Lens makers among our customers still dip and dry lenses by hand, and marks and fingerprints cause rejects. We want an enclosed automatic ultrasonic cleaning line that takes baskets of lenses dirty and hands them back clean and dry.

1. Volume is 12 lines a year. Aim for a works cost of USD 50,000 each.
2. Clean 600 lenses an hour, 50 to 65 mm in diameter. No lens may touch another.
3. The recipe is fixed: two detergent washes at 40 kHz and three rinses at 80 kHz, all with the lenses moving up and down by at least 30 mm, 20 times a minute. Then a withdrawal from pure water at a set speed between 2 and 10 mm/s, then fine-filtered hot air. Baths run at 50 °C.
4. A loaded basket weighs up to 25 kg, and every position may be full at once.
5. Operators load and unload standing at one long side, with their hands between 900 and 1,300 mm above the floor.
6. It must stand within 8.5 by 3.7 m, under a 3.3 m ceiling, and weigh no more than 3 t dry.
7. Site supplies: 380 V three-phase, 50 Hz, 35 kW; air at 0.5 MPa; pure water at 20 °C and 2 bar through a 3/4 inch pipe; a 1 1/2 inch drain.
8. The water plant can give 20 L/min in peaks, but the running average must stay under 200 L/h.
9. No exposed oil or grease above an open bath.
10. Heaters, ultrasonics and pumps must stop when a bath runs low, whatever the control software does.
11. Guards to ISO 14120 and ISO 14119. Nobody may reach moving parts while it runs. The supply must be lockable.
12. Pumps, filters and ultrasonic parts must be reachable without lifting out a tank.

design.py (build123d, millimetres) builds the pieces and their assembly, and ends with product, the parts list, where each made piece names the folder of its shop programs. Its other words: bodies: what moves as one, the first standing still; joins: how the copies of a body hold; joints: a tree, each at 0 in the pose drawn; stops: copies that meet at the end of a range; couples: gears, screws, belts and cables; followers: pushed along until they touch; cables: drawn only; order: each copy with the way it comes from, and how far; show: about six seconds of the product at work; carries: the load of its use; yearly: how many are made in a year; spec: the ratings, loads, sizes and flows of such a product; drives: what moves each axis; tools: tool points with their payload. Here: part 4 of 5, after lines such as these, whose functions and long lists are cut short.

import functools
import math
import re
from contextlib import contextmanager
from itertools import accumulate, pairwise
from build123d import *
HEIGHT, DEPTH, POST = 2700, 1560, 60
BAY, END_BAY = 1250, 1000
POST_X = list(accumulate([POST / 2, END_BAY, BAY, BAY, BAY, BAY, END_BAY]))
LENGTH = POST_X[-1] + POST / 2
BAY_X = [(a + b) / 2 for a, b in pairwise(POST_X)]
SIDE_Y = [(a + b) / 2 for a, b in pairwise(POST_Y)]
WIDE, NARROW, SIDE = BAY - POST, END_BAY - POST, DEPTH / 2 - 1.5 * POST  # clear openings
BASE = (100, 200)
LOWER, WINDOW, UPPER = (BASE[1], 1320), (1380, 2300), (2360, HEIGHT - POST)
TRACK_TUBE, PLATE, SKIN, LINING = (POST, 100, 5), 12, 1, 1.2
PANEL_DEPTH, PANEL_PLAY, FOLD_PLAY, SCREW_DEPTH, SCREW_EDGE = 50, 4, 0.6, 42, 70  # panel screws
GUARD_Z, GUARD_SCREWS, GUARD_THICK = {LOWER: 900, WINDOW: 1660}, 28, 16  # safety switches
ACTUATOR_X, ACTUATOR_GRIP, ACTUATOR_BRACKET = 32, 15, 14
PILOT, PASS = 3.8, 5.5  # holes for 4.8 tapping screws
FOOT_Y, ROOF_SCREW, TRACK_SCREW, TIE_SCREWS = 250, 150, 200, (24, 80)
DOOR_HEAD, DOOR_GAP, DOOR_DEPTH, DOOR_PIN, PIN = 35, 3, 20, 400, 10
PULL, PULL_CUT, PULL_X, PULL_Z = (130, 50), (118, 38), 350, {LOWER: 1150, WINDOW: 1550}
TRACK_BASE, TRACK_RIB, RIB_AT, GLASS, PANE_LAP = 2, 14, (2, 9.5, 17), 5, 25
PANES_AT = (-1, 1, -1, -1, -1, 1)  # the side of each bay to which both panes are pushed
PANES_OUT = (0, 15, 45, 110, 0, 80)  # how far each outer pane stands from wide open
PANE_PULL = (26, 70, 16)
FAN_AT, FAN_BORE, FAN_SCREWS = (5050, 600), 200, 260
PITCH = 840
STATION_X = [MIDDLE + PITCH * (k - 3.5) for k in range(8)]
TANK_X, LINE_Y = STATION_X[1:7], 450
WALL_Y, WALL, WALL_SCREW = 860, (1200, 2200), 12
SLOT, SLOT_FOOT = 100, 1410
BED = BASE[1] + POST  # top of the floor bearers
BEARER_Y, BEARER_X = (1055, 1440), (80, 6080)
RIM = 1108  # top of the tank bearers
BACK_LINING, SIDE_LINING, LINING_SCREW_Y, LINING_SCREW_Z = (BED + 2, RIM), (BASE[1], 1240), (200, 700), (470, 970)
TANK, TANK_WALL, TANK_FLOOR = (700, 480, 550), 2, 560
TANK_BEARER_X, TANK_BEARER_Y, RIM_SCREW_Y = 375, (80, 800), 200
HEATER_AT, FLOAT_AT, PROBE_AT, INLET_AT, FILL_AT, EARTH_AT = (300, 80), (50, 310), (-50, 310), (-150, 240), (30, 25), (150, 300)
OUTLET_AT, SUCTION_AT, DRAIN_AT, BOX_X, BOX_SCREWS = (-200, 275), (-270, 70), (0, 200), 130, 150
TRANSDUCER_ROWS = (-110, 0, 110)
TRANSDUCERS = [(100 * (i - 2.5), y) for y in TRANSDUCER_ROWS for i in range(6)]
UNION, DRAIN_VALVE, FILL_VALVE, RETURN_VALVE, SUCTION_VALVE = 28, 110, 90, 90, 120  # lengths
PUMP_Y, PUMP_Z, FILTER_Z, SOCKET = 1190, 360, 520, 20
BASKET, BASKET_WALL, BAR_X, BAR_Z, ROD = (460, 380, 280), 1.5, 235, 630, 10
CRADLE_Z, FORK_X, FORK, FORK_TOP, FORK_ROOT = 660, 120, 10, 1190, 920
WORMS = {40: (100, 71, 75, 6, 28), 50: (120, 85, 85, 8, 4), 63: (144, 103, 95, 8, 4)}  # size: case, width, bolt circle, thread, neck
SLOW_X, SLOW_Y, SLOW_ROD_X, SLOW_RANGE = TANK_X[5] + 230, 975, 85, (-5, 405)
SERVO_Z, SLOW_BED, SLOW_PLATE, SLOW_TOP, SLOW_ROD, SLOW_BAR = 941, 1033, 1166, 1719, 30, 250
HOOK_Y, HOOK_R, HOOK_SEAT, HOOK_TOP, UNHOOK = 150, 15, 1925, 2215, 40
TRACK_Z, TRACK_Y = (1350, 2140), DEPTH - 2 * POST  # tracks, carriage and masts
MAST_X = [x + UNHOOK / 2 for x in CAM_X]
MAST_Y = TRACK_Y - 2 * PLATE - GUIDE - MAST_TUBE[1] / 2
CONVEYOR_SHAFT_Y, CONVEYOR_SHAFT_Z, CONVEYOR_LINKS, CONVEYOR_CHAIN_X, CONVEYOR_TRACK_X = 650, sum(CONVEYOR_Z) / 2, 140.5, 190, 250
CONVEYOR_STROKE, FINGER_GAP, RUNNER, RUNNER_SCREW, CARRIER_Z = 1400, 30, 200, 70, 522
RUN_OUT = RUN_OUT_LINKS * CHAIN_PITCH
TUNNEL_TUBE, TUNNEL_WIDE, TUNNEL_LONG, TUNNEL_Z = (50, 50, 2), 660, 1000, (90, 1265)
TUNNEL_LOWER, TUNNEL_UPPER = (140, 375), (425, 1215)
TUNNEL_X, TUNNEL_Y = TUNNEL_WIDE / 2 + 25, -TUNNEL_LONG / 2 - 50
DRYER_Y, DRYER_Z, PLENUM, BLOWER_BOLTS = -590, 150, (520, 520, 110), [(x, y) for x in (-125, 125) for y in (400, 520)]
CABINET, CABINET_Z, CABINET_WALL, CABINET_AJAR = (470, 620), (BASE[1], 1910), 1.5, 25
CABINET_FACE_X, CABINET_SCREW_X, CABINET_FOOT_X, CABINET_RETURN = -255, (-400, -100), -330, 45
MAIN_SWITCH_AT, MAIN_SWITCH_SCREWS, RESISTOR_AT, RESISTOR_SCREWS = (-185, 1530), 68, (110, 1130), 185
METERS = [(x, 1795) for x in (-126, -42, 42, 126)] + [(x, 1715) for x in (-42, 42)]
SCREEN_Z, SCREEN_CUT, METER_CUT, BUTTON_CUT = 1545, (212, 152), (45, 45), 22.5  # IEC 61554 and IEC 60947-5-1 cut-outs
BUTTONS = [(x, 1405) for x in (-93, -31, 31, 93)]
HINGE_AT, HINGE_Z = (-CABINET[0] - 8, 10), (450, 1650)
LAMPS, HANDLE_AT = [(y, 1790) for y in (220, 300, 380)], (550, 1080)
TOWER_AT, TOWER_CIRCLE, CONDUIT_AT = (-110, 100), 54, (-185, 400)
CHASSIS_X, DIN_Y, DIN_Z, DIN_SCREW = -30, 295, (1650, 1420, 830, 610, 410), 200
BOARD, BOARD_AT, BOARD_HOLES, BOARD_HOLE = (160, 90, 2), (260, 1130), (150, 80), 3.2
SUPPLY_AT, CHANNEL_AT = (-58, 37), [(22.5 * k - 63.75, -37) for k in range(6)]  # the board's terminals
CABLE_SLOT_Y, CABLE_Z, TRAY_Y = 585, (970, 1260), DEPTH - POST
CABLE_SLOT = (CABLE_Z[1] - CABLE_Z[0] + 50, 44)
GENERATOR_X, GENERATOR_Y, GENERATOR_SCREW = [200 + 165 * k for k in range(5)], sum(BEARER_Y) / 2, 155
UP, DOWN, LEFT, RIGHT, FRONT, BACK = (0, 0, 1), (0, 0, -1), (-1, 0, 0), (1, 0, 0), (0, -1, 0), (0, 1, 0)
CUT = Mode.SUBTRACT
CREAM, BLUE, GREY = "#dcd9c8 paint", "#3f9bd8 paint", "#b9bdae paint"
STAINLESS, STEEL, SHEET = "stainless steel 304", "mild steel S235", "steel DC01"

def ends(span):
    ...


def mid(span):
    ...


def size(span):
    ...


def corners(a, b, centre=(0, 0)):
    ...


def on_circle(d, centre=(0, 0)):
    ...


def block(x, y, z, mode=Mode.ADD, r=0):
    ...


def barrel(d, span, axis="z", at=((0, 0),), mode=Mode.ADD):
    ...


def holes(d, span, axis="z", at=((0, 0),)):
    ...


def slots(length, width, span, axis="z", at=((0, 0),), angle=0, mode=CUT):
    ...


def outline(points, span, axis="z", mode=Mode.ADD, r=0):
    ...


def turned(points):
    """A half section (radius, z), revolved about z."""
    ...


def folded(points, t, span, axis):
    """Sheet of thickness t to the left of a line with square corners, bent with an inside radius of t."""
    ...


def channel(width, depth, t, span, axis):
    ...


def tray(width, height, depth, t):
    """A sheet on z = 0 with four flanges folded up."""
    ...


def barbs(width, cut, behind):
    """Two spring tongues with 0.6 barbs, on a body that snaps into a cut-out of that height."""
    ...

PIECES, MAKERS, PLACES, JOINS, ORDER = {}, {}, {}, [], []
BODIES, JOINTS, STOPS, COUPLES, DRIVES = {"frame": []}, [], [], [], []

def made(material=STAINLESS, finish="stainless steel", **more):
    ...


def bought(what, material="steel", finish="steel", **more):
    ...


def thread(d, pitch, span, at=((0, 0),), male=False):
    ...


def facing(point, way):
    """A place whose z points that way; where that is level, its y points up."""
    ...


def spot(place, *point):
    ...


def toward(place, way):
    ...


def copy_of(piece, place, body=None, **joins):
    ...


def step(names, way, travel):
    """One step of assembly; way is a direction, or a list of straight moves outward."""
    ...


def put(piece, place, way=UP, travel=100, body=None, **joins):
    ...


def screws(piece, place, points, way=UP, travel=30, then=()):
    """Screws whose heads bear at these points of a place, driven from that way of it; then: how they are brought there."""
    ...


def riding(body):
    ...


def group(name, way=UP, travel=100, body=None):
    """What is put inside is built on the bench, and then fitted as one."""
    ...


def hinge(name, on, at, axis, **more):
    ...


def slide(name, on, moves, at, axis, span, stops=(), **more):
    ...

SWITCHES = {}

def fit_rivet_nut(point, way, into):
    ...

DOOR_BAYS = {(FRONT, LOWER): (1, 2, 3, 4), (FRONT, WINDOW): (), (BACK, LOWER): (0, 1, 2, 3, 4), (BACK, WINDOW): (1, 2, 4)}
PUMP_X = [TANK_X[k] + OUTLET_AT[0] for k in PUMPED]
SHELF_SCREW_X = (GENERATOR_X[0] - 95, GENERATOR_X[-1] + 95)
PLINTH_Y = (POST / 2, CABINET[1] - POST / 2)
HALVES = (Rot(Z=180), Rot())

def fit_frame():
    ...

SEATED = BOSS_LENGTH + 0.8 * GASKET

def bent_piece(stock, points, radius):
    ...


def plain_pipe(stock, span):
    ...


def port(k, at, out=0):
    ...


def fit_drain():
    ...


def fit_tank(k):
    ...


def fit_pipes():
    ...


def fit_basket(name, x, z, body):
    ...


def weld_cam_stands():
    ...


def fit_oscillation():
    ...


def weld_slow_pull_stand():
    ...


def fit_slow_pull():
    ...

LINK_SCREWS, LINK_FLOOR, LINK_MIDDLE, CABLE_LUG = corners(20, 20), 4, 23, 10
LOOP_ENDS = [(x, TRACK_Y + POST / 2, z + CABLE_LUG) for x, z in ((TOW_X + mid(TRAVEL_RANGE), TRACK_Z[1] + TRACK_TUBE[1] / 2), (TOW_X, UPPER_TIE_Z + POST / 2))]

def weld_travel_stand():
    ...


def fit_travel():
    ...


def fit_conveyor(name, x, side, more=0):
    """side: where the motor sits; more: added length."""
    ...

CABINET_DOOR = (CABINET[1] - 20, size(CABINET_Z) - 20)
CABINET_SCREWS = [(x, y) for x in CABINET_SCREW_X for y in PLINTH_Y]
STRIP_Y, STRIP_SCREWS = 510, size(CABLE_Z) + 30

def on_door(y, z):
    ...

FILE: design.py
@bought("self-adhesive EPDM foam gasket 20 x 22, laid round the door", "foam", "black rubber")
def make_door_gasket():
    with BuildPart() as p:
        block(CABINET_DOOR[0] - 7, CABINET_DOOR[1] - 7, (0, 22), r=5)
        block(CABINET_DOOR[0] - 47, CABINET_DOOR[1] - 47, (0, 22), CUT)
    return p.part


HINGE = "weld-on cabinet hinge 12 x 120, lift-off"


@bought(HINGE, finish=GREY, grams=65)
def make_hinge_pin():
    with BuildPart() as p:
        barrel(12, (-60, 0))
        barrel(7, (0, 25))
        block((0, 8), 6, (-60, -1))
    return p.part


@bought(HINGE, finish=GREY, grams=50)
def make_hinge_barrel():
    with BuildPart() as p:
        barrel(12, (0, 60))
        block(6, (0, 8), (1, 60))
        holes(7.1, (0, 26))
    return p.part


@bought("snap-in swing handle with latch and cylinder lock, 130 x 32", "PA6", "dark grey plastic", grams=90)
def make_swing_handle():
    with BuildPart() as p:
        block(32, 130, (-8, 0), r=8)
        block(18, (-55, 35), (-16, -8), r=6)
        barrel(17, (-12, -8), at=[(0, 49)])
        block(2, (44, 54), (-12, -8), CUT)
        block(23.6, 109.6, (0, 16))
        barbs(14, 110, CABINET_WALL)
    return p.part


def instrument(cut, bezel, depth):
    block(cut[0] + bezel, cut[1] + bezel, (-6, 0), r=2)
    block(cut[0] - 0.4, cut[1] - 0.4, (0, depth))
    barbs(20, cut[1], CABINET_WALL)


@bought("temperature controller 48 x 48, 24 V, Pt100 input, with snap clips", "PC", "black plastic", grams=150)
def make_temperature_controller():
    with BuildPart() as p:
        instrument(METER_CUT, 5, 80)
        block(40, (-4, 20), (-6, -5), CUT)
        barrel(6, (-7, -6), at=[(x, -15) for x in (-15, -5, 5, 15)])
    return p.part


SCREEN = "touch screen 10 inch, 24 V 8 W, with snap clips"


@bought(SCREEN, "PC", "dark grey plastic", grams=900)
def make_touch_screen():
    with BuildPart() as p:
        instrument(SCREEN_CUT, 14, 40)
        block(186, 122, (-6, -3), CUT)
    return p.part


@bought(SCREEN, "glass", "#a9b6d6 plastic", grams=110)
def make_screen_glass():
    with BuildPart() as p:
        block(183, 119, (-5, -3))
    return p.part


def button_body(head, high):
    turned([(0, -high), (head / 2 - 3, -high), (head / 2, 3 - high), (head / 2, -high / 2), (10, -high / 2), (10, -5), (15, -5), (15, 0), (11, 0), (11, 16), (10, 16), (10, 45), (0, 45)])


def button(head, high):
    with BuildPart() as p:
        button_body(head, high)
    return p.part


BUTTON = {"grams": 45, "threads": thread(22, 1.5, (0, 16), male=True)}


@bought("emergency stop button 22 mm, two NC contacts, 24 V", "PA6", "#c0281e plastic", **BUTTON)
def make_emergency_stop():
    return button(40, 28)


@bought("push button 22 mm, green, 24 V", "PA6", "#2f9a6a plastic", **BUTTON)
def make_start_button():
    return button(24, 13)


@bought("selector switch 22 mm, 24 V", "PA6", "chrome", **BUTTON)
def make_selector():
    return button(24, 18)


@bought("key switch 22 mm with its key, 24 V", "PA6", "chrome", **BUTTON)
def make_key_switch():
    with BuildPart() as p:
        button_body(24, 18)
        block(2, 8, (-26, -17))
        barrel(22, 2, "x", [(0, -34)])
        holes(5, 2, "x", [(0, -39)])
    return p.part


@bought("phase lamp 22 mm, green LED, 230 V 1 W", "PC", "#1f7a55 plastic", **BUTTON)
def make_phase_lamp():
    return button(28, 14)


@bought("main switch: load-break isolator, 4 poles, 400 V 80 A, for panel mounting, with terminal shrouds", "PC", "dark grey plastic", grams=450,
        threads=thread(5, 0.8, (CABINET_WALL, 14), corners(MAIN_SWITCH_SCREWS, MAIN_SWITCH_SCREWS)))
def make_main_switch():
    with BuildPart() as p:
        block(84, 84, (CABINET_WALL, 75), r=4)
        holes(8, (0, 20))
        holes(5, (0, 14), at=corners(MAIN_SWITCH_SCREWS, MAIN_SWITCH_SCREWS))
    return p.part


@bought("red isolator handle for three padlocks, IEC 60204-1", "PA6", "#c0281e plastic", grams=90)
def make_isolator_handle():
    with BuildPart() as p:
        block(88, 88, (-4, 0), r=6)
        barrel(66, (-14, 0))
        block(16, 66, (-36, 0), r=6)
        barrel(8, (0, 18))
        holes(9, 20, "x", [(y, -25) for y in (-18, 0, 18)])
        holes(PASS, 10, at=corners(MAIN_SWITCH_SCREWS, MAIN_SWITCH_SCREWS))
    return p.part


TOWER = "signal tower 50 mm on a pole, three tiers with buzzer, 24 V 6 W"
TIER, TOWER_TIERS = 70, 450


@bought(TOWER, "aluminium", "aluminium", grams=450)
def make_signal_tower():
    with BuildPart() as p:
        turned([(0, 0), (35, 0), (35, 4), (11, 4), (11, 335), (25, 345), (25, TOWER_TIERS), (0, TOWER_TIERS)])
        holes(PASS, 10, at=on_circle(TOWER_CIRCLE))
    return p.part


def tier():
    with BuildPart() as p:
        turned([(0, 0), (25, 0), (27, 4), (27, TIER - 4), (25, TIER), (0, TIER)])
    return p.part


@bought(TOWER, "PC", "#15855a plastic", grams=60)
def make_green_tier():
    return tier()


@bought(TOWER, "PC", "#d07a25 plastic", grams=60)
def make_amber_tier():
    return tier()


@bought(TOWER, "PC", "#b02a38 plastic", grams=60)
def make_red_tier():
    return tier()


CONDUIT = ((40, 2), [(0, 0, -20), (0, 0, 100), (-85, 0, 400), (-85, 0, 740)], 160)


@made(STEEL, GREY)
def make_conduit():
    return bent_piece(*CONDUIT)


@bought("push-in conduit grommet, 36 for cable 26", "rubber EPDM", "grey rubber")
def make_conduit_grommet():
    with BuildPart() as p:
        turned([(13, 3), (20, 3), (20, 0), (18.2, 0), (18.2, -15), (13, -15)])
    return p.part


@bought("edge grommet strip, laid round the cable slot", "rubber EPDM", "black rubber")
def make_slot_grommet():
    with BuildPart() as p:
        for more, span, mode in ((16, (0, 2), Mode.ADD), (0, (-6, 0), Mode.ADD), (-6, (-6, 2), CUT)):
            slots(CABLE_SLOT[0] + more, CABLE_SLOT[1] + more, span, angle=90, mode=mode)
    return p.part


def on_chassis(y, z):
    return y - DIN_Y, z - mid(CABINET_Z)


@made(SHEET, GREY)
def make_chassis():
    with BuildPart() as p:
        channel(510, -CHASSIS_X - CABINET_WALL, 2, 1450, "y")
        holes(PILOT, 6, at=[on_chassis(DIN_Y + u, z) for u in (-DIN_SCREW, DIN_SCREW) for z in DIN_Z])
        holes(PILOT, 6, at=[on_chassis(STRIP_Y, mid(CABLE_Z) + v) for v in ends(STRIP_SCREWS)])
        holes(PILOT, 6, at=[on_chassis(RESISTOR_AT[0], RESISTOR_AT[1] + v) for v in ends(RESISTOR_SCREWS)])
        holes(4.2, 6, at=[on_chassis(*at) for at in corners(*BOARD_HOLES, BOARD_AT)])
    return p.part


@bought("top-hat rail 35 x 7.5 x 440, IEC 60715", finish="zinc steel")
def make_din_rail():
    with BuildPart() as p:
        outline([(s * y, z) for s in (1, -1) for y, z in [(13.5, 0), (13.5, 6.5), (17.5, 6.5), (17.5, 7.5), (12.5, 7.5), (12.5, 1)][::s]], 440, "x")
        holes(PASS, 6, at=[(-DIN_SCREW, 0), (DIN_SCREW, 0)])
    return p.part


# Width, height and depth of what clips onto the rails
MODULES = {"Main breaker": (108, 90, 76), "Safety contactor": (55, 120, 115), "Power supply": (63, 125, 115), "Safety relay": (23, 100, 112), "Plc": (130, 90, 85),
           "Heater relay": (40, 90, 110), "Inverter": (72, 140, 140), "Conveyor inverter": (48, 130, 120), "Servo driver": (45, 160, 140), "Motor starter": (45, 100, 95),
           "Generator breaker": (72, 90, 76), "Drive breaker": (54, 90, 76), "Lamp breaker": (54, 90, 76), "Small breaker": (18, 90, 76)}
RAILS = [["Main breaker", "Safety contactor", "Safety contactor", "Power supply", "Safety relay", "Safety relay"], ["Plc"] + ["Heater relay"] * 6,
         ["Inverter"] * 3 + ["Servo driver"] + ["Conveyor inverter"] * 2, ["Motor starter"] * 5, ["Generator breaker"] + ["Drive breaker"] * 3 + ["Lamp breaker"] + ["Small breaker"] * 4]


def module(name):
    width, height, depth = MODULES[name]
    with BuildPart() as p:
        block(width, height, (2, depth - 20))
        block(width, height / 2, (depth - 20, depth))
        outline([(s * y, z) for s in (1, -1) for y, z in [(18.5, 2), (16.9, 6.5), (17.6, 6.5), (17.6, 7.5)][::s]], width, "x", CUT)
    return p.part


@bought("main circuit breaker, 4 poles, 400 V 63 A, with 30 mA earth-leakage trip and phase-loss relay", "PC", "white plastic", grams=800)
def make_main_breaker():
    return module("Main breaker")


@bought("circuit breaker C16, 4 poles, 400 V 16 A", "PC", "white plastic", grams=480)
def make_generator_breaker():
    return module("Generator breaker")


@bought("circuit breaker C6, 3 poles, 400 V 6 A", "PC", "white plastic", grams=360)
def make_drive_breaker():
    return module("Drive breaker")


@bought("circuit breaker C2, 3 poles, 400 V 2 A", "PC", "white plastic", grams=360)
def make_lamp_breaker():
    return module("Lamp breaker")


@bought("circuit breaker C6, phase and neutral, 230 V 6 A", "PC", "white plastic", grams=120)
def make_small_breaker():
    return module("Small breaker")


@bought("contactor, 3 poles, 400 V 65 A, coil 24 V", "PC", "dark grey plastic", grams=900)
def make_safety_contactor():
    return module("Safety contactor")


@bought("power supply 230 V to 24 V 10 A, fused", "PC", "grey plastic", grams=1000)
def make_power_supply():
    return module("Power supply")


@bought("two-channel safety relay 24 V", "PC", "yellow plastic", grams=200)
def make_safety_relay():
    return module("Safety relay")


@bought("PLC 24 V, 36 inputs, 24 outputs, two encoder counters, RS-485", "PC", "dark grey plastic", grams=600)
def make_plc():
    return module("Plc")


@bought("three-phase solid-state relay 400 V 25 A with heat sink and 12 A fuses", "PC", "black plastic", grams=350)
def make_heater_relay():
    return module("Heater relay")


@bought("inverter 380 V 750 W, 2.5 A, with brake relay and chopper", "PC", "dark grey plastic", grams=900)
def make_inverter():
    return module("Inverter")


@bought("inverter 230 V 200 W, 1.5 A", "PC", "dark grey plastic", grams=600)
def make_conveyor_inverter():
    return module("Conveyor inverter")


@bought("aluminium-clad braking resistor 750 ohm 200 W, with thermostat", "aluminium", "aluminium", grams=500)
def make_braking_resistor():
    with BuildPart() as p:
        block(60, RESISTOR_SCREWS - 20, (0, 30), r=3)
        block(40, RESISTOR_SCREWS + 16, (0, 2), r=4)
        holes(PASS, 6, at=[(0, y) for y in ends(RESISTOR_SCREWS)])
    return p.part


@bought("servo driver 230 V 200 W with brake output", "PC", "black plastic", grams=800)
def make_servo_driver():
    return module("Servo driver")


@bought("motor starter 400 V 9 A: circuit breaker with short-circuit and overload trips, and contactor, coil 24 V", "PC", "grey plastic", grams=450)
def make_motor_starter():
    return module("Motor starter")


@bought("terminal strip, 36 multi-level blocks with earth bar, 500 V 32 A", "PA6", "grey plastic", grams=900)
def make_terminal_strip():
    with BuildPart() as p:
        block(50, size(CABLE_Z), (0, 60))
        block(30, STRIP_SCREWS + 16, (0, 3), r=4)
        holes(PASS, 8, at=[(0, y) for y in ends(STRIP_SCREWS)])
    return p.part


@made("FR4", "green plastic")
def make_interlock_board():
    with BuildPart() as p:
        block(*BOARD[:2], (0, BOARD[2]))
        holes(BOARD_HOLE, 6, at=corners(*BOARD_HOLES))
    return p.part


@bought("STANDOFF M3x10")
def make_standoff():
    return plain_pipe((4.2, 0.6), (0, 10))


@made(SHEET, CREAM)
def make_generator_shelf():
    with BuildPart() as p:
        channel(size(BEARER_Y) + 50, 20, 2, (SHELF_SCREW_X[0] - 15, SHELF_SCREW_X[1] + 15), "x")
        holes(PASS, 6, at=corners(SHELF_SCREW_X, size(BEARER_Y)))
        holes(PILOT, 6, at=[(x, y) for x in GENERATOR_X for y in (-GENERATOR_SCREW, GENERATOR_SCREW)])
    return p.part


@bought("ultrasonic generator 230 V 1200 W, 40 or 80 kHz, with fan", finish="#3a62a0 paint", grams=9000)
def make_generator():
    with BuildPart() as p:
        block(150, 260, (0, 360), r=5)
        block(60, 2 * GENERATOR_SCREW + 20, (0, 2), r=5)
        slots(110, 6, (128, 130), "y", [(0, z) for z in range(60, 200, 20)])
        holes(PASS, 6, at=[(0, -GENERATOR_SCREW), (0, GENERATOR_SCREW)])
    return p.part


def fit_generators():
    shelf = Pos(0, GENERATOR_Y, BED)
    put("Generator shelf", shelf, BACK, 600)
    screws("Sheet screw", shelf * Pos(0, 0, 2), corners(SHELF_SCREW_X, size(BEARER_Y)), UP, 50)
    for x in GENERATOR_X:
        put("Generator", shelf * Pos(x, 0, 2))
        screws("Sheet screw", shelf * Pos(x, 0, 4), [(0, -GENERATOR_SCREW), (0, GENERATOR_SCREW)])

def fit_button(piece, place, grip):
    put(piece, place, toward(place, DOWN))
    put("Lock nut", place * Pos(0, 0, grip), toward(place, UP), 60)


def chassis_at(y, z):
    return facing((CHASSIS_X, y, z), LEFT)


def face_at(x, z):
    return facing((CABINET_FACE_X + x, 0, z), BACK)


MAIN_SWITCH = facing((MAIN_SWITCH_AT[0], CABINET[1], MAIN_SWITCH_AT[1]), FRONT)
DOOR_SWING = Pos(*HINGE_AT) * Rot(Z=CABINET_AJAR)
CABINET_DOOR_AT = DOOR_SWING * facing((-12, 8 + CABINET_DOOR[0] / 2, mid(CABINET_Z)), RIGHT)


def fit_cabinet():
    foot, top = Pos(0, 0, CABINET_Z[0]), Pos(0, 0, CABINET_Z[1])
    for x, y in CABINET_SCREWS:
        fit_rivet_nut((x, y, BASE[1]), UP, f"Plinth rail-{PLINTH_Y.index(y) + 1}")
    with group("cabinet", LEFT, 600):
        wall = put("Cabinet wall", foot)
        chassis = put("Chassis", facing((CHASSIS_X, DIN_Y, mid(CABINET_Z)), RIGHT), LEFT, weld=wall)
        front, back = put("Cabinet front", foot, FRONT, weld=wall), put("Cabinet back", foot * Pos(0, CABINET[1]), BACK, weld=wall)
        floor = put("Cabinet floor", foot, DOWN, weld=[wall, front, back])
        roof = put("Cabinet roof", top * Pos(0, 0, -CABINET_WALL), weld=[wall, front, back])
        for lid, z, s in zip((floor, roof), CABINET_Z, (1, -1)):
            put("Cabinet lip", facing((-CABINET[0], CABINET[1] / 2, z + s * CABINET_RETURN / 2), RIGHT), LEFT, weld=[lid, front, back])
        conduit = put("Conduit", top * Pos(*CONDUIT_AT), weld=roof)
        put("Conduit grommet", top * Pos(*CONDUIT_AT) * Pos(*CONDUIT[1][-1]), press=conduit)
        put("Earth stud", chassis_at(STRIP_Y - 10, 670), LEFT, weld=chassis)
        studs = chassis_at(*BOARD_AT)
        for x, y in corners(*BOARD_HOLES):
            put("Standoff", studs * Pos(x, y, -2), LEFT, press=chassis)
        put("Interlock board", studs * Pos(0, 0, 8), LEFT)
        screws("Screw M3x6", studs * Pos(0, 0, 8 + BOARD[2]), corners(*BOARD_HOLES))
        put("Terminal strip", chassis_at(STRIP_Y, mid(CABLE_Z)), LEFT)
        screws("Sheet screw", chassis_at(STRIP_Y, mid(CABLE_Z)), [(0, y, 3) for y in ends(STRIP_SCREWS)])
        put("Braking resistor", chassis_at(*RESISTOR_AT), LEFT)
        screws("Sheet screw", chassis_at(*RESISTOR_AT), [(0, y, 2) for y in ends(RESISTOR_SCREWS)])
        put("Main switch", MAIN_SWITCH, FRONT, 150)
        put("Isolator handle", MAIN_SWITCH, BACK)
        screws("Screw M5x16", MAIN_SWITCH * Pos(0, 0, -4), corners(MAIN_SWITCH_SCREWS, MAIN_SWITCH_SCREWS), DOWN)
        for z, row in zip(DIN_Z, RAILS):
            rail, x = put("Din rail", chassis_at(DIN_Y, z), LEFT), -190
            screws("Sheet screw", chassis_at(DIN_Y, z), [(-DIN_SCREW, 0, 1), (DIN_SCREW, 0, 1)])
            for piece in row:
                put(piece, chassis_at(DIN_Y, z) * Pos(x + MODULES[piece][0] / 2, 0), LEFT, 30, snap=rail)
                x += MODULES[piece][0] + 2
        for x, z in METERS:
            put("Temperature controller", face_at(x, z), FRONT, snap=front)
        step([copy_of("Touch screen", face_at(0, SCREEN_Z), snap=front), copy_of("Screen glass", face_at(0, SCREEN_Z))], FRONT, 100)
        for piece, at in zip(("Key switch", "Selector", "Start button", "Emergency stop"), BUTTONS):
            fit_button(piece, face_at(*at), CABINET_WALL)
        tower = top * Pos(*TOWER_AT)
        step([copy_of("Signal tower", tower), *(copy_of(f"{colour} tier", tower * Pos(0, 0, TOWER_TIERS + TIER * k)) for k, colour in enumerate(("Green", "Amber", "Red")))], UP, 100)
        screws("Sheet screw", tower * Pos(0, 0, 4), on_circle(TOWER_CIRCLE))
    for x, y in CABINET_SCREWS:
        screws("Screw M6x12", foot, [(x, y, CABINET_WALL)], UP, 30, [(0, CABINET[1] / 2 - y, 0)])
    put("Slot grommet", facing((-CABINET_WALL, CABLE_SLOT_Y, mid(CABLE_Z)), LEFT), [(-110, 0, 0), (0, -100, 0)], glue=wall)
    with group("cabinet door", LEFT, body="cabinet door"):
        door = put("Cabinet door", CABINET_DOOR_AT)
        put("Earth stud", CABINET_DOOR_AT * Pos(*on_door(80, 1100), CABINET_WALL), toward(CABINET_DOOR_AT, UP), weld=door)
        for z in HINGE_Z:
            step([copy_of("Hinge pin", Pos(*HINGE_AT, z), "frame", weld=front), copy_of("Hinge barrel", DOOR_SWING * Pos(0, 0, z), weld=door)], FRONT, 50)
        put("Door gasket", CABINET_DOOR_AT * Pos(0, 0, CABINET_WALL), toward(CABINET_DOOR_AT, UP), 30, glue=door)
        put("Swing handle", CABINET_DOOR_AT * Pos(*on_door(*HANDLE_AT)), toward(CABINET_DOOR_AT, DOWN), snap=door)
        for at in LAMPS:
            fit_button("Phase lamp", CABINET_DOOR_AT * Pos(*on_door(*at)), CABINET_WALL)
    hinge("cabinet door", "frame", (*HINGE_AT, HINGE_Z[0]), UP, range=(-CABINET_AJAR, 168 - CABINET_AJAR), lifts_off=True)
    STOPS.append({"joint": "cabinet door", "at": -CABINET_AJAR, "between": [door, back]})


# ---------------------------------------------------------------- Splash wall and linings

def wall_sheet(band):
    block(PITCH - 4, size(band), (0, LINING), r=2)
    holes(PASS, 4, at=corners(PITCH - 2 * WALL_SCREW, size(band) - 2 * SCREW_EDGE))


def arm_slot():
    slots(2 * (WALL[1] - SLOT_FOOT), SLOT, 4, at=[(0, size(WALL) / 2)], angle=90)


@made()
def make_splash_panel():
    with BuildPart() as p:
        wall_sheet(WALL)
        arm_slot()
    return p.part


@made()
def make_slow_pull_panel():
    with BuildPart() as p:
        wall_sheet(WALL)
        arm_slot()
        slots(2 * (SLOW_RANGE[1] + 15), FORK + 10, 4, at=[(x, -size(WALL) / 2) for x in (-FORK_X, FORK_X)], angle=90)  # for the forks
    return p.part


@made()
def make_back_lining():
    with BuildPart() as p:
        wall_sheet(BACK_LINING)
    return p.part


@made()
def make_side_lining():
    rear, half = WALL_Y - 40, size(SIDE_LINING) / 2
    with BuildPart() as p:
        folded([(40, half), (0, half), (0, -half), (40, -half)], LINING, (POST + 1, rear - 4), "y")
        folded([(28, rear), (0, rear), (0, rear - 20)], LINING, 640, "z")
        holes(6.6, 2 * half, at=[(POST / 2, y) for y in LINING_SCREW_Y])
        holes(PASS, (rear - 2, rear), "y", [(18, z - mid(SIDE_LINING)) for z in LINING_SCREW_Z])
    return p.part


def fit_side_linings():
    for k, s in ((1, 1), (5, -1)):
        x = POST_X[k] - s * POST / 2
        for y in LINING_SCREW_Y:
            fit_rivet_nut((POST_X[k], y, BASE[1]), UP, f"Base cross-{k + 1}")
        put("Side lining", Pos(x, 0, mid(SIDE_LINING)) * Rot(Y=90 - 90 * s), (-s, 0, 0))
        screws("Screw M6x12", Pos(X=x), [(s * POST / 2, y, SIDE_LINING[0] + LINING) for y in LINING_SCREW_Y])
        screws("Sheet screw", Pos(X=x), [(s * 18, WALL_Y - 40 - LINING, z) for z in LINING_SCREW_Z], FRONT)


def fit_wall_sheet(piece, x, band, way, travel):
    place = facing((x, WALL_Y, mid(band)), BACK)
    put(piece, place, way, travel)
    screws("Sheet screw", place, [(u, v, LINING) for u, v in corners(PITCH - 2 * WALL_SCREW, size(band) - 2 * SCREW_EDGE)])


def fit_splash_wall():
    for x in STATION_X:
        fit_wall_sheet("Slow pull panel" if x == TANK_X[5] else "Splash panel", x, WALL, UP, 1600)
    for x in (STATION_X[0], STATION_X[7]):
        fit_wall_sheet("Back lining", x, BACK_LINING, BACK, 30)


# ---------------------------------------------------------------- Panels, doors, windows and roof

def panel_tray(width, band):
    tray(width - PANEL_PLAY, size(band) - PANEL_PLAY, PANEL_DEPTH, SKIN)
    holes(PASS, width, "x", [(y, SCREW_DEPTH) for y in ends(size(band) - 2 * SCREW_EDGE)])


def panel(width, band):
    with BuildPart() as p:
        panel_tray(width, band)
    return p.part


@made(SHEET, BLUE)
def make_wide_top_panel():
    return panel(WIDE, UPPER)


@made(SHEET, BLUE)
def make_narrow_top_panel():
    return panel(NARROW, UPPER)


@made(SHEET, BLUE)
def make_side_top_panel():
    return panel(SIDE, UPPER)


@made(SHEET, BLUE)
def make_narrow_middle_panel():
    return panel(NARROW, WINDOW)


@made(SHEET, BLUE)
def make_side_middle_panel():
    return panel(SIDE, WINDOW)


@made(SHEET, BLUE)
def make_narrow_lower_panel():
    return panel(NARROW, LOWER)


@made(SHEET, BLUE)
def make_side_lower_panel():
    return panel(SIDE, LOWER)


REAR_STOP = (-450, -330)  # the middle emergency stop


@made(SHEET, BLUE)
def make_stop_panel():
    with BuildPart() as p:
        panel_tray(WIDE, WINDOW)
        holes(BUTTON_CUT, 4, at=[REAR_STOP])
    return p.part


@made(SHEET, BLUE)
def make_cable_panel():
    with BuildPart() as p:
        panel_tray(SIDE, LOWER)
        slots(*CABLE_SLOT, 4, at=[(CABLE_SLOT_Y - SIDE_Y[0], mid(CABLE_Z) - mid(LOWER))], angle=90)
    return p.part


@bought("nylon packing washer 5.3 x 15, picked from 0.5 to 4 thick to suit the opening", "PA6", "white plastic")
def make_packing_washer():
    return plain_pipe((15, 4.85), (0, PANEL_PLAY / 2))


def door_span(band):
    return band[0], band[1] - DOOR_HEAD


def door_pulls(band):
    return [(x, PULL_Z[band] - mid(door_span(band))) for x in (-PULL_X, PULL_X)]


def lift_off_door(opening, band):
    width, half = opening - 2 * DOOR_GAP, size(door_span(band)) / 2
    with BuildPart() as p:
        channel(width, DOOR_DEPTH, SKIN, 2 * half - 5 * SKIN, "y")
        folded([(-half, 42), (-half, 0), (half, 0), (half, DOOR_DEPTH)], SKIN, width - 5 * SKIN, "x")
        holes(PIN + 0.5, (-half, 2 - half), "y", [(-DOOR_PIN, POST / 2)])
        slots(PIN + 2 * DOOR_GAP, PIN + 0.5, (-half, 2 - half), "y", [(DOOR_PIN, POST / 2)])
        for x, y in door_pulls(band):
            block([x + u for u in ends(PULL_CUT[0])], [y + v for v in ends(PULL_CUT[1])], 4, CUT)
    return p.part


@made(SHEET, BLUE)
def make_door():
    return lift_off_door(WIDE, LOWER)


@made(SHEET, BLUE)
def make_generator_door():
    return lift_off_door(NARROW, LOWER)


@made(SHEET, BLUE)
def make_hoist_door():
    return lift_off_door(WIDE, WINDOW)


GUARD_HOLES = [(0, y) for y in ends(GUARD_SCREWS)]


@made(SHEET, BLUE)
def make_actuator_bracket():
    with BuildPart() as p:
        channel(GUARD_SCREWS + 22, ACTUATOR_BRACKET, 2, 24, "x")
        holes(PILOT, 6, at=GUARD_HOLES)
    return p.part


@bought("snap-in recessed door pull 130 x 50", "ABS", "#c9cbc2 plastic", grams=35)
def make_door_pull():
    with BuildPart() as p:
        block(*PULL, (-3, 0), r=5)
        block(PULL_CUT[0] - 0.4, PULL_CUT[1] - 0.4, (0, 18), r=2)
        barbs(40, PULL_CUT[1], SKIN)
        block(PULL_CUT[0] - 4, PULL_CUT[1] - 4, (0, 16), CUT, r=2)
        block(PULL_CUT[0] - 10, (-17, 9), (-3, 0), CUT, r=4)
    return p.part


@bought("MAGNET catch for doors, 60 N, in a steel case", finish="zinc steel", grams=45)
def make_door_magnet():
    with BuildPart() as p:
        outline([(0, 52), (0, 24), (8, 24), (8, SKIN), (22, SKIN), (22, 30), (3, 30), (3, 52)], 40, "y")
        holes(PASS, 8, "x", [(0, SCREW_DEPTH)])
    return p.part


def track(length, screwed, more=()):
    """A double glazing track along x, on y = 0, with its screw flange inside."""
    with BuildPart() as p:
        block(length, (0, TRACK_BASE), (RIB_AT[0], PANEL_DEPTH))
        for z in RIB_AT:
            block(length, (0, TRACK_RIB), (z, z + 2))
        holes(PASS, 6, "y", [(x, SCREW_DEPTH) for x in (*ends(screwed), *more)])
    return p.part


@made("aluminium 6063-T6", "aluminium")
def make_wide_track():
    return track(WIDE - PANEL_PLAY, WIDE - 2 * TRACK_SCREW)


@made("aluminium 6063-T6", "aluminium")
def make_narrow_track():
    return track(NARROW - PANEL_PLAY, NARROW - 2 * TRACK_SCREW)


@made("aluminium 6063-T6", "aluminium")
def make_jamb():
    switch = [s * (GUARD_Z[WINDOW] - mid(WINDOW)) + v for s in (-1, 1) for v in ends(GUARD_SCREWS)]
    return track(size(WINDOW) - 2 * TRACK_RIB - PANEL_PLAY, size(WINDOW) - 2 * SCREW_EDGE, switch)


def pane_grip(opening):
    return (opening / 2 + PANE_LAP) / 2 - ACTUATOR_X, GUARD_Z[WINDOW] - mid(WINDOW)


def pane(opening):
    x, y = pane_grip(opening)
    with BuildPart() as p:
        block(opening / 2 + PANE_LAP, (TRACK_BASE - size(WINDOW) / 2, size(WINDOW) / 2 - TRACK_BASE - 3), GLASS)
        holes(7, GLASS, at=[(x, y + v) for _, v in GUARD_HOLES])
    return p.part


@bought("toughened glass pane 620 x 913 x 5, with two holes", "glass", "clear")
def make_wide_pane():
    return pane(WIDE)


@bought("toughened glass pane 495 x 913 x 5, with two holes", "glass", "clear")
def make_narrow_pane():
    return pane(NARROW)


@bought("finger pull for sliding glass, with two M5 inserts", "PA6", "#c9cbc2 plastic", grams=25, threads=thread(5, 0.8, (0, -12), GUARD_HOLES))
def make_pane_pull():
    width, high, out = PANE_PULL
    with BuildPart() as p:
        block(width, high, (-7, 0), r=4)
        block(12, high, (-out, 0), r=4)
        holes(5, (-12, 0), at=GUARD_HOLES)
    return p.part


@bought("coded magnetic safety switch, two channels, 24 V, IP67, ISO 14119 type 4: on within 8 mm, off from 18", "PA6", "black plastic", grams=35)
def make_guard_switch():
    with BuildPart() as p:
        block((0, GUARD_THICK), GUARD_SCREWS + 16, (DOOR_DEPTH + 1, PANEL_DEPTH), r=2)
        holes(PASS, 40, "x", [(y, SCREW_DEPTH) for _, y in GUARD_HOLES])
    return p.part


@bought("coded magnet in a sealed case, the counterpart of the guard's sensor", "PA6", "black plastic", grams=30)
def make_guard_magnet():
    with BuildPart() as p:
        block(24, GUARD_SCREWS + 16, (0, ACTUATOR_GRIP + 5), r=2)
        holes(PASS, 50, at=GUARD_HOLES)
        holes(11, (ACTUATOR_GRIP, ACTUATOR_GRIP + 5), at=GUARD_HOLES)
    return p.part


GUARDS = {row: [] for row in DOOR_BAYS}


def roof_sheet(bay):
    block(bay - 10, DEPTH - 20, (0, SKIN), r=3)
    holes(PASS, 4, at=corners(bay - 2 * ROOF_SCREW, DEPTH - POST))


@made(SHEET, CREAM)
def make_wide_roof():
    with BuildPart() as p:
        roof_sheet(BAY)
    return p.part


@made(SHEET, CREAM)
def make_narrow_roof():
    with BuildPart() as p:
        roof_sheet(END_BAY)
    return p.part


@made(SHEET, CREAM)
def make_fan_roof():
    centre = (FAN_AT[0] - BAY_X[4], FAN_AT[1] - DEPTH / 2)
    with BuildPart() as p:
        roof_sheet(BAY)
        holes(FAN_BORE, 4, at=[centre])
        holes(PILOT, 4, at=corners(FAN_SCREWS, FAN_SCREWS, centre))
    return p.part


@bought("roof exhaust fan 200 mm, 230 V 80 W, with cowl and guard", STAINLESS, "stainless steel", grams=5500)
def make_exhaust_fan():
    with BuildPart() as p:
        block(290, 290, (0, 2), r=10)
        turned([(0, 0), (102, 0), (102, 110), (10, 110), (10, 252), (16, 256), (16, 266), (8, 272), (0, 272)])
        with BuildSketch(Plane.XZ) as cowl:
            with Locations((0, 110)):
                Ellipse(150, 130)
                Rectangle(150, 130, align=Align.MIN, mode=Mode.INTERSECT)
        revolve(cowl.sketch, Axis.Z)
        holes(FAN_BORE, (0, 110))
        holes(PASS, 6, at=corners(FAN_SCREWS, FAN_SCREWS))
        slots(120, 36, 220, "x", [(0, 80)])
        slots(120, 36, 220, "y", [(0, 80)])
    return p.part


def fit_panel(piece, x, y, inward, width, band, reach=40):
    place, heights, edge = facing((x, y, mid(band)), inward), ends(size(band) - 2 * SCREW_EDGE), (width - PANEL_PLAY) / 2
    put(piece, place, toward(place, DOWN))
    step([copy_of("Packing washer", place * facing((s * edge, v, SCREW_DEPTH), (s, 0, 0))) for s in (-1, 1) for v in heights], toward(place, DOWN), 60)
    for s in (-1, 1):
        screws("Sheet screw", place, [(s * (edge - SKIN), v, SCREW_DEPTH) for v in heights], (-s, 0, 0), 16, [toward(place, (0, 0, reach))])
    return place


def fit_guard_switch(row, place, travel=40):
    GUARDS[row].append(place)
    put("Guard switch", place, toward(place, RIGHT), travel)
    screws("Long sheet screw", place, [(GUARD_THICK, y, SCREW_DEPTH) for _, y in GUARD_HOLES], RIGHT, travel)


def fit_door(x, out, width, band):
    span = door_span(band)
    place = facing((x, DEPTH * (out == BACK), mid(span)), FRONT if out == BACK else BACK)
    switch = place * Pos(-width / 2, GUARD_Z[band] - mid(span))
    fit_guard_switch((out, band), switch)
    magnets = []
    for s in (-1, 1):
        catch = place * Pos(-s * width / 2, band[1] - SCREW_EDGE - mid(span)) * Rot(Z=90 - 90 * s)
        magnets.append(put("Door magnet", catch, out))
        screws("Sheet screw", catch, [(3, 0, SCREW_DEPTH)], RIGHT, 40)
    with group(f"door {len(PLACES['Door magnet']) // 2}", [(0, 0, 14), tuple(Vector(out) * 100)]):
        door = put("Hoist door" if band == WINDOW else "Door" if width == WIDE else "Generator door", place, magnet=magnets)
        seat = switch * Pos(ACTUATOR_X, 0, SKIN + ACTUATOR_BRACKET)
        put("Actuator bracket", seat * Rot(X=180), toward(place, UP), 30, weld=door)
        put("Guard magnet", seat, toward(place, UP), 30)
        screws("Long sheet screw", seat * Pos(0, 0, ACTUATOR_GRIP), GUARD_HOLES)
        for u, v in door_pulls(band):
            put("Door pull", place * Pos(u, v), out, 30, snap=door)


def fit_window(k, kind, width):
    """Both panes slide, so that either half of the bay opens; each has its own switch."""
    outer, inner, place, half = f"window {k + 1}", f"inner pane {k + 1}", facing((BAY_X[k], 0, mid(WINDOW)), BACK), size(WINDOW) / 2
    s, apart = -PANES_AT[k], width / 2 - PANE_LAP - 2 * TRACK_BASE
    stroke = apart - ACTUATOR_X - PANE_PULL[0] / 2
    shut = stroke - PANES_OUT[k]
    edges = [place * Pos(0, -half), place * Pos(0, half) * Rot(Z=180), place * Pos(X=s * width / 2) * Rot(Z=90 * s), place * Pos(X=-s * width / 2) * Rot(Z=-90 * s)]
    leaves = {body: (place * Pos(x, 0, rib + 2.25 + GLASS / 2), side) for body, x, rib, side in ((inner, s * apart / 2, RIB_AT[1], s), (outer, s * (shut - apart / 2), RIB_AT[0], -s))}
    with group(outer, FRONT):
        put(f"{kind} track", edges[0])
        jambs = [put("Jamb", edge) for edge in edges[2:]]
        panes = {body: put(f"{kind} pane", leaf * Rot(Y=90 - 90 * side), UP, 950, body) for body, (leaf, side) in leaves.items()}
        put(f"{kind} track", edges[1])
    for edge, span in zip(edges, [width - 2 * TRACK_SCREW] * 2 + [size(WINDOW) - 2 * SCREW_EDGE] * 2):
        screws("Sheet screw", edge, [(x, TRACK_BASE, SCREW_DEPTH) for x in ends(span)], BACK, 16, [(0, 40, 0)])
    (x, y), pulls = pane_grip(width), {}
    for side, turn in zip((-1, 1), HALVES):
        fit_guard_switch((FRONT, WINDOW), place * Pos(0, y) * turn * Pos(TRACK_BASE - width / 2, 0), width - 200 if side == PANES_AT[k] else 40)
    for body, (leaf, side) in leaves.items():
        with riding(body):
            pulls[body] = put("Pane pull", leaf * Pos(side * x, y, -GLASS / 2), FRONT, 30)
            put("Guard magnet", leaf * Pos(side * x, y, GLASS / 2), BACK, 60)
            screws("Screw M5x30", leaf * Pos(side * x, y, GLASS / 2 + ACTUATOR_GRIP), GUARD_HOLES, UP, 80)
    # A pane rests in its track with 3 of headroom, and comes out only with the frame
    foot, meet = lambda body: spot(leaves[body][0], 0, 8 - half, 0), [panes[outer], pulls[inner]]
    slide(outer, "frame", outer, foot(outer), (s, 0, 0), (-PANES_OUT[k], shut), [meet, [panes[outer], jambs[1]]], lifts_off=True)
    slide(inner, "frame", inner, foot(inner), (s, 0, 0), (0, stroke), [[panes[inner], jambs[0]], meet[::-1]], lifts_off=True, after={outer: shut})


BAYS = [(x, "Narrow", NARROW) if k in (0, 5) else (x, "Wide", WIDE) for k, x in enumerate(BAY_X)]


def fit_rear_panels():
    for k, (x, kind, width) in enumerate(BAYS):
        fit_panel(f"{kind} top panel", x, DEPTH, FRONT, width, UPPER)
        if kind == "Narrow":
            fit_panel("Narrow middle panel", x, DEPTH, FRONT, width, WINDOW, 125)
        elif k not in DOOR_BAYS[BACK, WINDOW]:
            fit_button("Emergency stop", fit_panel("Stop panel", x, DEPTH, FRONT, width, WINDOW, 125) * Pos(*REAR_STOP), SKIN)


def fit_end_panels():
    for x, inward in ((0, RIGHT), (LENGTH, LEFT)):
        for y in SIDE_Y:
            fit_panel("Cable panel" if (x, y) == (0, SIDE_Y[0]) else "Side lower panel", x, y, inward, SIDE, LOWER)
            fit_panel("Side middle panel", x, y, inward, SIDE, WINDOW)
            fit_panel("Side top panel", x, y, inward, SIDE, UPPER)


def fit_skin():
    for x in POST_X[1:6]:
        tie = facing((x, DEPTH / 2, HEIGHT), DOWN)
        put("Roof tie", tie)
        for s in (-1, 1):
            screws("Sheet screw", tie, [(u, s * (DEPTH / 2 - POST - FOLD_PLAY / 2 - 2), TIE_SCREWS[1]) for u in ends(TIE_SCREWS[0])], (0, -s, 0))
    for k, (x, kind, width) in enumerate(BAYS):
        fit_window(k, kind, width)
        fit_panel(f"{kind} top panel", x, 0, BACK, width, UPPER)
        if k not in DOOR_BAYS[BACK, LOWER]:
            fit_panel("Narrow lower panel", x, DEPTH, FRONT, width, LOWER, 100)
        for (out, band), bays in DOOR_BAYS.items():
            if k in bays:
                fit_door(x, out, width, band)
    for k, bay in enumerate(pairwise(POST_X)):
        roof = Pos(mid(bay), DEPTH / 2, HEIGHT)
        put("Fan roof" if k == 4 else "Narrow roof" if k in (0, 5) else "Wide roof", roof)
        screws("Sheet screw", roof, [(u, v, SKIN) for u, v in corners(size(bay) - 2 * ROOF_SCREW, DEPTH - POST)])
    fan = Pos(*FAN_AT, HEIGHT + SKIN)
    put("Exhaust fan", fan)
    screws("Sheet screw", fan, [(u, v, 2) for u, v in corners(FAN_SCREWS, FAN_SCREWS)])


# ---------------------------------------------------------------- Cables

CABLES, LANES = [], []


def route(points, body="frame", r=35):
    """Points and directions along a line, with its corners rounded."""
    line = [Vector(p) for p in points]
    ways = [(b - a).normalized() for a, b in pairwise(line)]
    through = [[body, line[0], ways[0]]]
    for k, (a, corner, b) in enumerate(zip(line, line[1:], line[2:])):
        reach = min(r, (corner - a).length * (0.48 if k else 0.9), (b - corner).length * (0.48 if k < len(line) - 3 else 0.9))
        through += [[body, corner - ways[k] * reach, ways[k]], [body, corner + ways[k + 1] * reach, ways[k + 1]]]
    return [*through, [body, line[-1], ways[-1]]]


def cable(d, points, body="frame", then=(), finish="black rubber"):
    CABLES.append({"d": d, "finish": finish, "through": [*route(points, body, max(35, 4 * d)), *then]})


def lane(name, d):
    """The next lane's way from the terminal strip through the cabinet's wall, and its height."""
    LANES.append((name, d + 1))
    z = CABLE_Z[0] + sum(high for _, high in LANES) - d / 2 + 4
    return [(CHASSIS_X - 30, STRIP_Y + 25, z), (CHASSIS_X - 30, CABLE_SLOT_Y, z)], z


def feeder(name, d, points):
    """From the cabinet along the end wall and the rear tray; it leaves the tray level with its first point's x."""
    start, z = lane(name, d)
    x, y, _ = points[0]
    cable(d, [*start, (100, CABLE_SLOT_Y, z), (100, TRAY_Y - 12, z), (x, TRAY_Y - 12, z), (x, y, z), *points])


def tail_of(place):
    """A point behind a proximity switch, and its cable's end."""
    return [tuple(spot(place, 0, 0, 42)), tuple(spot(place, 0, 0, 12))]


DROP_Y = TRACK_Y - 25


def wire_tanks():
    under = RIM - 120
    for k, x in enumerate(TANK_X):
        at = lambda *points: [(x + u, y, z) for u, y, z in points]
        feeder("tank", 8, at((BOX_X, DROP_Y, 850), (BOX_X, TANK_BEARER_Y[1], 850), (BOX_X, TANK_BEARER_Y[1], under)))
        heater, level, heat = (spot(port(k, p, SEATED), 0, 0, out) for p, out in ((HEATER_AT, 70), (FLOAT_AT, 30), (PROBE_AT, 30)))
        cable(7, [*at((170, 800, under), (170, 800, 920), (HEATER_AT[0], 845, 920), (HEATER_AT[0], 845, heater.Z)), heater])
        cable(4, [*at((105, 790, under), (105, 790, level.Z), (FLOAT_AT[0], 790, level.Z)), level])
        cable(4, [*at((88, 790, under), (88, 790, 940), (PROBE_AT[0], 790, 940), (PROBE_AT[0], 790, heat.Z)), heat])
        if k == 5:
            cell = spot(port(k, INLET_AT, SEATED), 0, 0, 30)
            cable(4, [*at((88, 810, under), (88, 810, 920), (INLET_AT[0], 810, 920), (INLET_AT[0], 810, cell.Z)), cell])
        for lead, (z, colour) in enumerate(((TANK_FLOOR - 34.5, "red rubber"), (TANK_FLOOR - 29.5, "black rubber")) if k < 5 else ()):
            y, source, rise = 1005 - 22 * k - 8 * lead, GENERATOR_X[k] + 40 + 12 * lead, x + 300 + 8 * lead
            rows = [(x + u, LINE_Y + v - 25, z) for v in TRANSDUCER_ROWS[::-1] for u in (300 + 8 * lead, -300)[::1 if v else -1]]
            cable(3, [(source, GENERATOR_Y - 130, 320), (source, y, 320), (source, y, 205), (rise, y, 205), (rise, y, 440), (rise, 780, 440), (rise, 780, z), *rows[:-1], (x + TRANSDUCERS[0][0], *rows[-1][1:])], finish=colour)
    for x in PUMP_X:
        feeder("pump", 8, [(x, DROP_Y, PUMP_Z + 80), (x, PUMP_Y + 170, PUMP_Z + 80)])
    coil = spot(PLACES["Spray valve"][0], 0, 50, FILL_VALVE / 2 + 15)
    feeder("spray valve", 4, [(coil.X + 20, DROP_Y, coil.Z), (coil.X + 20, 1200, coil.Z), (coil.X, 1130, coil.Z), coil])
    back = GENERATOR_Y + 130
    feeder("generators", 12, [(GENERATOR_X[0] - 20, back + 45, 560), (GENERATOR_X[0] - 20, back, 560)])
    for a, b in pairwise(GENERATOR_X):
        cable(12, [(a + 20, back, 560), (a + 20, back + 45, 560), (b - 20, back + 45, 560), (b - 20, back, 560)])


def motor_box(piece, worm, motor, copy=0):
    """A point before a gearmotor's terminal box, and its gland."""
    case, width, _, _, neck = WORMS[worm]
    return [tuple(spot(PLACES[piece][copy], case / 2 + 80, worm, neck + width / 2 + motor / 2 + out)) for out in (58, 30)]


def wire_drives():
    (x, y, z), gland = motor_box("Travel gearmotor", 50, 140)
    feeder("travel", 8, [(x, DROP_Y, 860), (x, y, 860), (x, y, z), gland])
    (x, y, z), gland = motor_box("Cam gearmotor", 63, 160)
    feeder("camshaft", 8, [(x, DROP_Y, z), (x, y, z), gland])
    feeder("servo", 8, [(SLOW_X - 70, DROP_Y, SERVO_Z - 95), (SLOW_X - 70, SLOW_Y + 38, SERVO_Z - 95), (SLOW_X - 12, SLOW_Y + 38, SERVO_Z - 95)])
    (x, y, z), gland = motor_box("Lift gearmotor", 63, 160)
    fixed, moving = (Vector(end) + Vector(0, 0, LINK_MIDDLE) for end in LOOP_ENDS)
    feeder("lift", 14, [(fixed.X - 260, DROP_Y, fixed.Z), (fixed.X - 120, fixed.Y, fixed.Z), fixed])
    CABLES[-1]["through"] += route([moving, moving - Vector(90, 0, 0), (moving.X - 90, moving.Y, z), (moving.X - 90, y, z), gland], "carriage", 56)
    CABLES.append({"d": 25, "finish": "black plastic", "through": [["frame", fixed, Vector(RIGHT)], ["carriage", moving, Vector(LEFT)]]})
    for n, place in enumerate(SWITCHES["lift"]):
        (u, _, w), end = tail_of(place)
        behind, over, out = MAST_Y + 36 + 5 * n, z - 30 + 5 * n, y - 20
        cable(4, [end, (u, behind, w), (u, behind, over), (x, behind, over), (x, out, over), (gland[0], out, over)], "carriage")
    for n, place in enumerate(SWITCHES["travel"]):
        (u, _, w), end = tail_of(place)
        rise, behind = MAST_X[0] - 340 - 10 * n, TRAY_Y - 6
        feeder("switch", 4, [(rise, DROP_Y, w), (rise, behind, w), (u, behind, w), end])
    (x, y, z), end = tail_of(SWITCHES["camshaft"][0])
    feeder("switch", 4, [(x, DROP_Y, z), (x, y, z), end])
    for n, place in enumerate(SWITCHES["slow pull"]):
        (x, y, z), end = tail_of(place)
        feeder("switch", 4, [(x, y + 12 * n, z), end])
    for copy, (name, x, s) in enumerate((("load", STATION_X[0], -1), ("unload", STATION_X[7], 1))):
        (u, y, z), gland = motor_box("Conveyor gearmotor", 40, 116, copy)
        if s < 0:
            start, high = lane("conveyor", 8)
            cable(8, [*start, (gland[0] + 12, CABLE_SLOT_Y, high), (gland[0] + 12, CABLE_SLOT_Y, z + 40)])
        else:
            feeder("conveyor", 8, [(u, y, z), gland])
        for n, place in enumerate(SWITCHES[name]):
            (_, v, w), end = tail_of(place)
            below, box, over = x + s * (CONVEYOR_TRACK_X - 6 * n), gland[0] - s * (20 - 6 * n), CARRIER_Z + 6 * n
            cable(4, [end, (x, v, w), (below, v, w), (below, 620, w), (below, 680, 370), (below, 790, 370), (below, 790, over), (box, 790, over), (box, y + 20, over), (box, y + 20, z + 40)])
    x, edge = STATION_X[7], LENGTH - 90
    feeder("blower", 8, [(edge, 120, 250), (x, 120, 250), (x, DRYER_Y + 550, 250)])
    valve, barrel_at = PLACES["Air valve"][0], PLACES["Lid cylinder"][0]
    coil, inlet = spot(valve, -40, -5, 20), spot(valve, 0, -5, 20)
    # Lead and air hose lie on the tunnel's roof, and come round the portal's leg.
    beside, roof = x + TUNNEL_X + 35, TUNNEL_Z[1] + 5
    feeder("air valve", 4, [(edge, 150, roof), (beside - 30, 150, roof), (beside - 30, TUNNEL_Y, roof), (beside, TUNNEL_Y - 300, roof), (beside, coil.Y, roof), (beside, coil.Y, coil.Z + 60), (coil.X, coil.Y, coil.Z + 60), coil])
    cable(6, [(edge + 15, DEPTH + 150, 3), (edge + 15, 180, 3), (edge + 15, 180, roof), (beside - 22, 180, roof), (beside - 22, TUNNEL_Y, roof), (beside + 8, TUNNEL_Y - 300, roof), (beside + 8, inlet.Y, roof),
              (beside + 8, inlet.Y, inlet.Z + 45), (inlet.X, inlet.Y, inlet.Z + 45), inlet], finish="blue plastic")
    start, end = spot(valve, 42, 0, 20), spot(barrel_at, 15, 0, -50)
    cable(6, [start, (start.X, end.Y, end.Z), end], finish="blue plastic")
    feeder("fan", 6, [(SLOW_X + 60, DROP_Y, HEIGHT - 70), (SLOW_X + 60, FAN_AT[1], HEIGHT - 70), (*FAN_AT, HEIGHT - 70), (*FAN_AT, HEIGHT + SKIN + 110)])


def wire_guards():
    rear, tunnel = (spot(place, 0, 0, 45) for place in PLACES["Emergency stop"][:2])
    feeder("stop", 5, [(rear.X, DROP_Y, rear.Z), rear])
    feeder("stop", 5, [(LENGTH - 90, 95, TUNNEL_UPPER[1] - 15), (tunnel.X + 25, 95, TUNNEL_UPPER[1] - 15), (tunnel.X + 25, tunnel.Y, TUNNEL_UPPER[1] - 15), tunnel + Vector(25, 0, 0), tunnel])
    # Each row of switches is chained along one level.
    levels = {(FRONT, LOWER): RIM - 50, (FRONT, WINDOW): WINDOW[1] + POST / 2, (BACK, LOWER): CABLE_Z[0] - 15, (BACK, WINDOW): WINDOW[0] + 45}
    for (wall, band), places in GUARDS.items():
        leads, level = [], levels[wall, band]
        for place in places:
            pair = sorted((spot(place, u, 0, PANEL_DEPTH) for u in (4, 12)), key=lambda p: p.X)
            leads.append([[(p.X, p.Y - 20 * wall[1], level), p - Vector(wall) * 20, p] for p in pair])
        first = leads[0][0]
        if (wall, band) == (FRONT, WINDOW):
            start, z = lane("windows", 4)
            cable(4, [*start, (first[0][0], CABLE_SLOT_Y, z), (first[0][0], CABLE_SLOT_Y, level), *first])
        elif (wall, band) == (BACK, LOWER):
            feeder("doors", 4, [(150, DROP_Y, level), (first[0][0], DROP_Y, level), *first])
        else:
            x = POST_X[1] + (22 if wall == FRONT else -60)
            feeder("doors", 4, [(x, DROP_Y, level), (x, first[0][1], level), *first])
        for (_, a), (b, _) in pairwise(leads):
            cable(4, [*a[::-1], *b] if b[0][0] - a[0][0] > 2 * POST else [*a[:0:-1], *b[1:]])


def wire_earth():
    frame, *tanks, chassis, door = PLACES["Earth stud"]
    onto = lambda stud, out=50: [spot(stud, 0, 0, out), spot(stud, 0, 0, 18)]
    earth = functools.partial(cable, finish="green rubber")
    (start, z), (near, tip) = lane("earth", 7), onto(frame, 60)
    earth(7, [*start, (near.X, CABLE_SLOT_Y, z), (near.X, near.Y, z), near, tip])
    for stud, out, top in [(stud, 98, RIM - 120) for stud in tanks] + [(chassis, 50, CABLE_Z[0])]:
        near, tip = onto(stud, out)
        earth(5, [(near.X, near.Y, top), near, tip])
    earth(5, [(CHASSIS_X - 60, STRIP_Y, 1180), (-200, STRIP_Y, 1180), (-400, 150, 1180), (-400, 150, 1140)], then=route(onto(door), "cabinet door"))


def wire_cabinet():
    taken, rows = dict.fromkeys(MODULES, 0), []
    for row in RAILS:
        rows.append([])
        for piece in row:
            place, high = PLACES[piece][taken[piece]], MODULES[piece][1] / 2
            rows[-1].append([spot(place, u, v, 30) for v in (high, -high) for u in (-6, 6)])
            taken[piece] += 1
    level = lambda p, z: (p.X, p.Y, z)
    inlet = rows[0][0][0]
    conduit = [Vector(*CONDUIT_AT, CABINET_Z[1]) + Vector(p) for p in CONDUIT[1][:0:-1]]
    line, load = (spot(MAIN_SWITCH, 0, v, 40) for v in (42, -42))
    cable(26, [*conduit, (*CONDUIT_AT, 1720), level(line, 1720), line])
    cable(14, [load, level(load, load.Z - 60), (inlet.X, load.Y, load.Z - 60), (inlet.X, load.Y, 1800), level(inlet, 1800), inlet])
    for z, row, pieces, d, lead in zip(DIN_Z, rows, RAILS, (10, 8, 6, 6, 6), (20, 8, -4, 8, 20)):
        off, s = max(MODULES[piece][1] for piece in pieces) / 2 + 25, 1 if z > CABLE_Z[1] else -1
        for a, b in pairwise(row):
            cable(d, [a[1], level(a[1], z + off), level(b[0], z + off), b[0]], finish="red rubber")
            cable(d, [a[3], level(a[3], z - off), level(b[2], z - off), b[2]], finish="blue rubber")
        start, end = row[0][2 if s > 0 else 0], Vector(CHASSIS_X - 30, STRIP_Y + lead, CABLE_Z[s > 0])
        cable(8, [start, level(start, z - off * s), level(end, z - off * s), end])
    chopper, resistor = spot(PLACES["Inverter"][2], 0, MODULES["Inverter"][1] / 2, 80), spot(chassis_at(*RESISTOR_AT), 0, 10 - RESISTOR_SCREWS / 2, 18)
    cable(6, [chopper, level(chopper, CABLE_Z[0]), level(resistor, CABLE_Z[0]), resistor])
    board = chassis_at(*BOARD_AT) * Pos(0, 0, 8 + BOARD[2])
    for u, v in (SUPPLY_AT, *CHANNEL_AT):
        pad = spot(board, u, v, 0)
        z = pad.Z - 20 - (u - CHANNEL_AT[0][0]) / 3 if v < 0 else pad.Z + 20
        cable(5, [pad, (CHASSIS_X - 50, pad.Y, pad.Z), (CHASSIS_X - 50, pad.Y, z), (CHASSIS_X - 50, STRIP_Y - 25, z)])
    backs = [(face_at(*at), 80) for at in METERS[:4] + METERS[:3:-1]] + [(face_at(0, SCREEN_Z), 40)] + [(face_at(*at), 45) for at in BUTTONS]
    for (a, deep_a), (b, deep_b) in pairwise(backs):
        cable(4, [spot(a, -5, 0, deep_a), spot(a, -5, 0, 110), spot(b, 5, 0, 110), spot(b, 5, 0, deep_b)])
    last, strip = spot(backs[-1][0], -5, 0, 45), lambda z: [(-200, STRIP_Y, z), (CHASSIS_X - 60, STRIP_Y, z)]
    cable(4, [last, (last.X, 80, last.Z), (-200, 80, 1200), *strip(1200)])
    first = spot(backs[0][0], 5, 0, backs[0][1])
    cable(8, [first, (first.X, 150, first.Z), (-280, 250, first.Z), (-280, 250, 1160), *strip(1160)])
    cable(5, [(*TOWER_AT, CABINET_Z[1]), (*TOWER_AT, 1870), (-240, 200, 1870), (-240, 200, 1220), *strip(1220)])
    lamps = [CABINET_DOOR_AT * Pos(*on_door(*at)) for at in LAMPS]
    for a, b in pairwise(lamps):
        cable(4, [spot(a, 5, 0, 45), spot(a, 5, 0, 70), spot(b, -5, 0, 70), spot(b, -5, 0, 45)], "cabinet door")
    swinging = route([spot(lamps[0], -100, -200, 70), spot(lamps[0], -100, 0, 70), spot(lamps[0], -5, 0, 70), spot(lamps[0], -5, 0, 45)], "cabinet door")
    cable(4, [*strip(1240)[::-1], (-420, 150, 1240), (-420, 150, 1320)], then=swinging)


# ---------------------------------------------------------------- Assembly

fit_frame()
weld_cam_stands()
weld_slow_pull_stand()
weld_travel_stand()
fit_drain()
fit_side_linings()
for tank in range(6):
    fit_tank(tank)
fit_oscillation()
fit_slow_pull()

fit_pipes()
fit_generators()
fit_rear_panels()
LIFT_BUFFERS = fit_travel()
fit_splash_wall()
fit_conveyor("load", STATION_X[0], -1)
fit_conveyor("unload", STATION_X[7], 1, RUN_OUT)
BASKETS = [f"basket {k + 1}" for k in range(6)]
for basket, at in zip(BASKETS, TANK_X):
    fit_basket(basket, at, CRADLE_Z, basket)
    slide(basket, "slow pull" if at == TANK_X[5] else "cradles", basket, (at, LINE_Y, CRADLE_Z), UP, (0, HOOK_SEAT - CRADLE_Z - BAR_Z), loose=True)
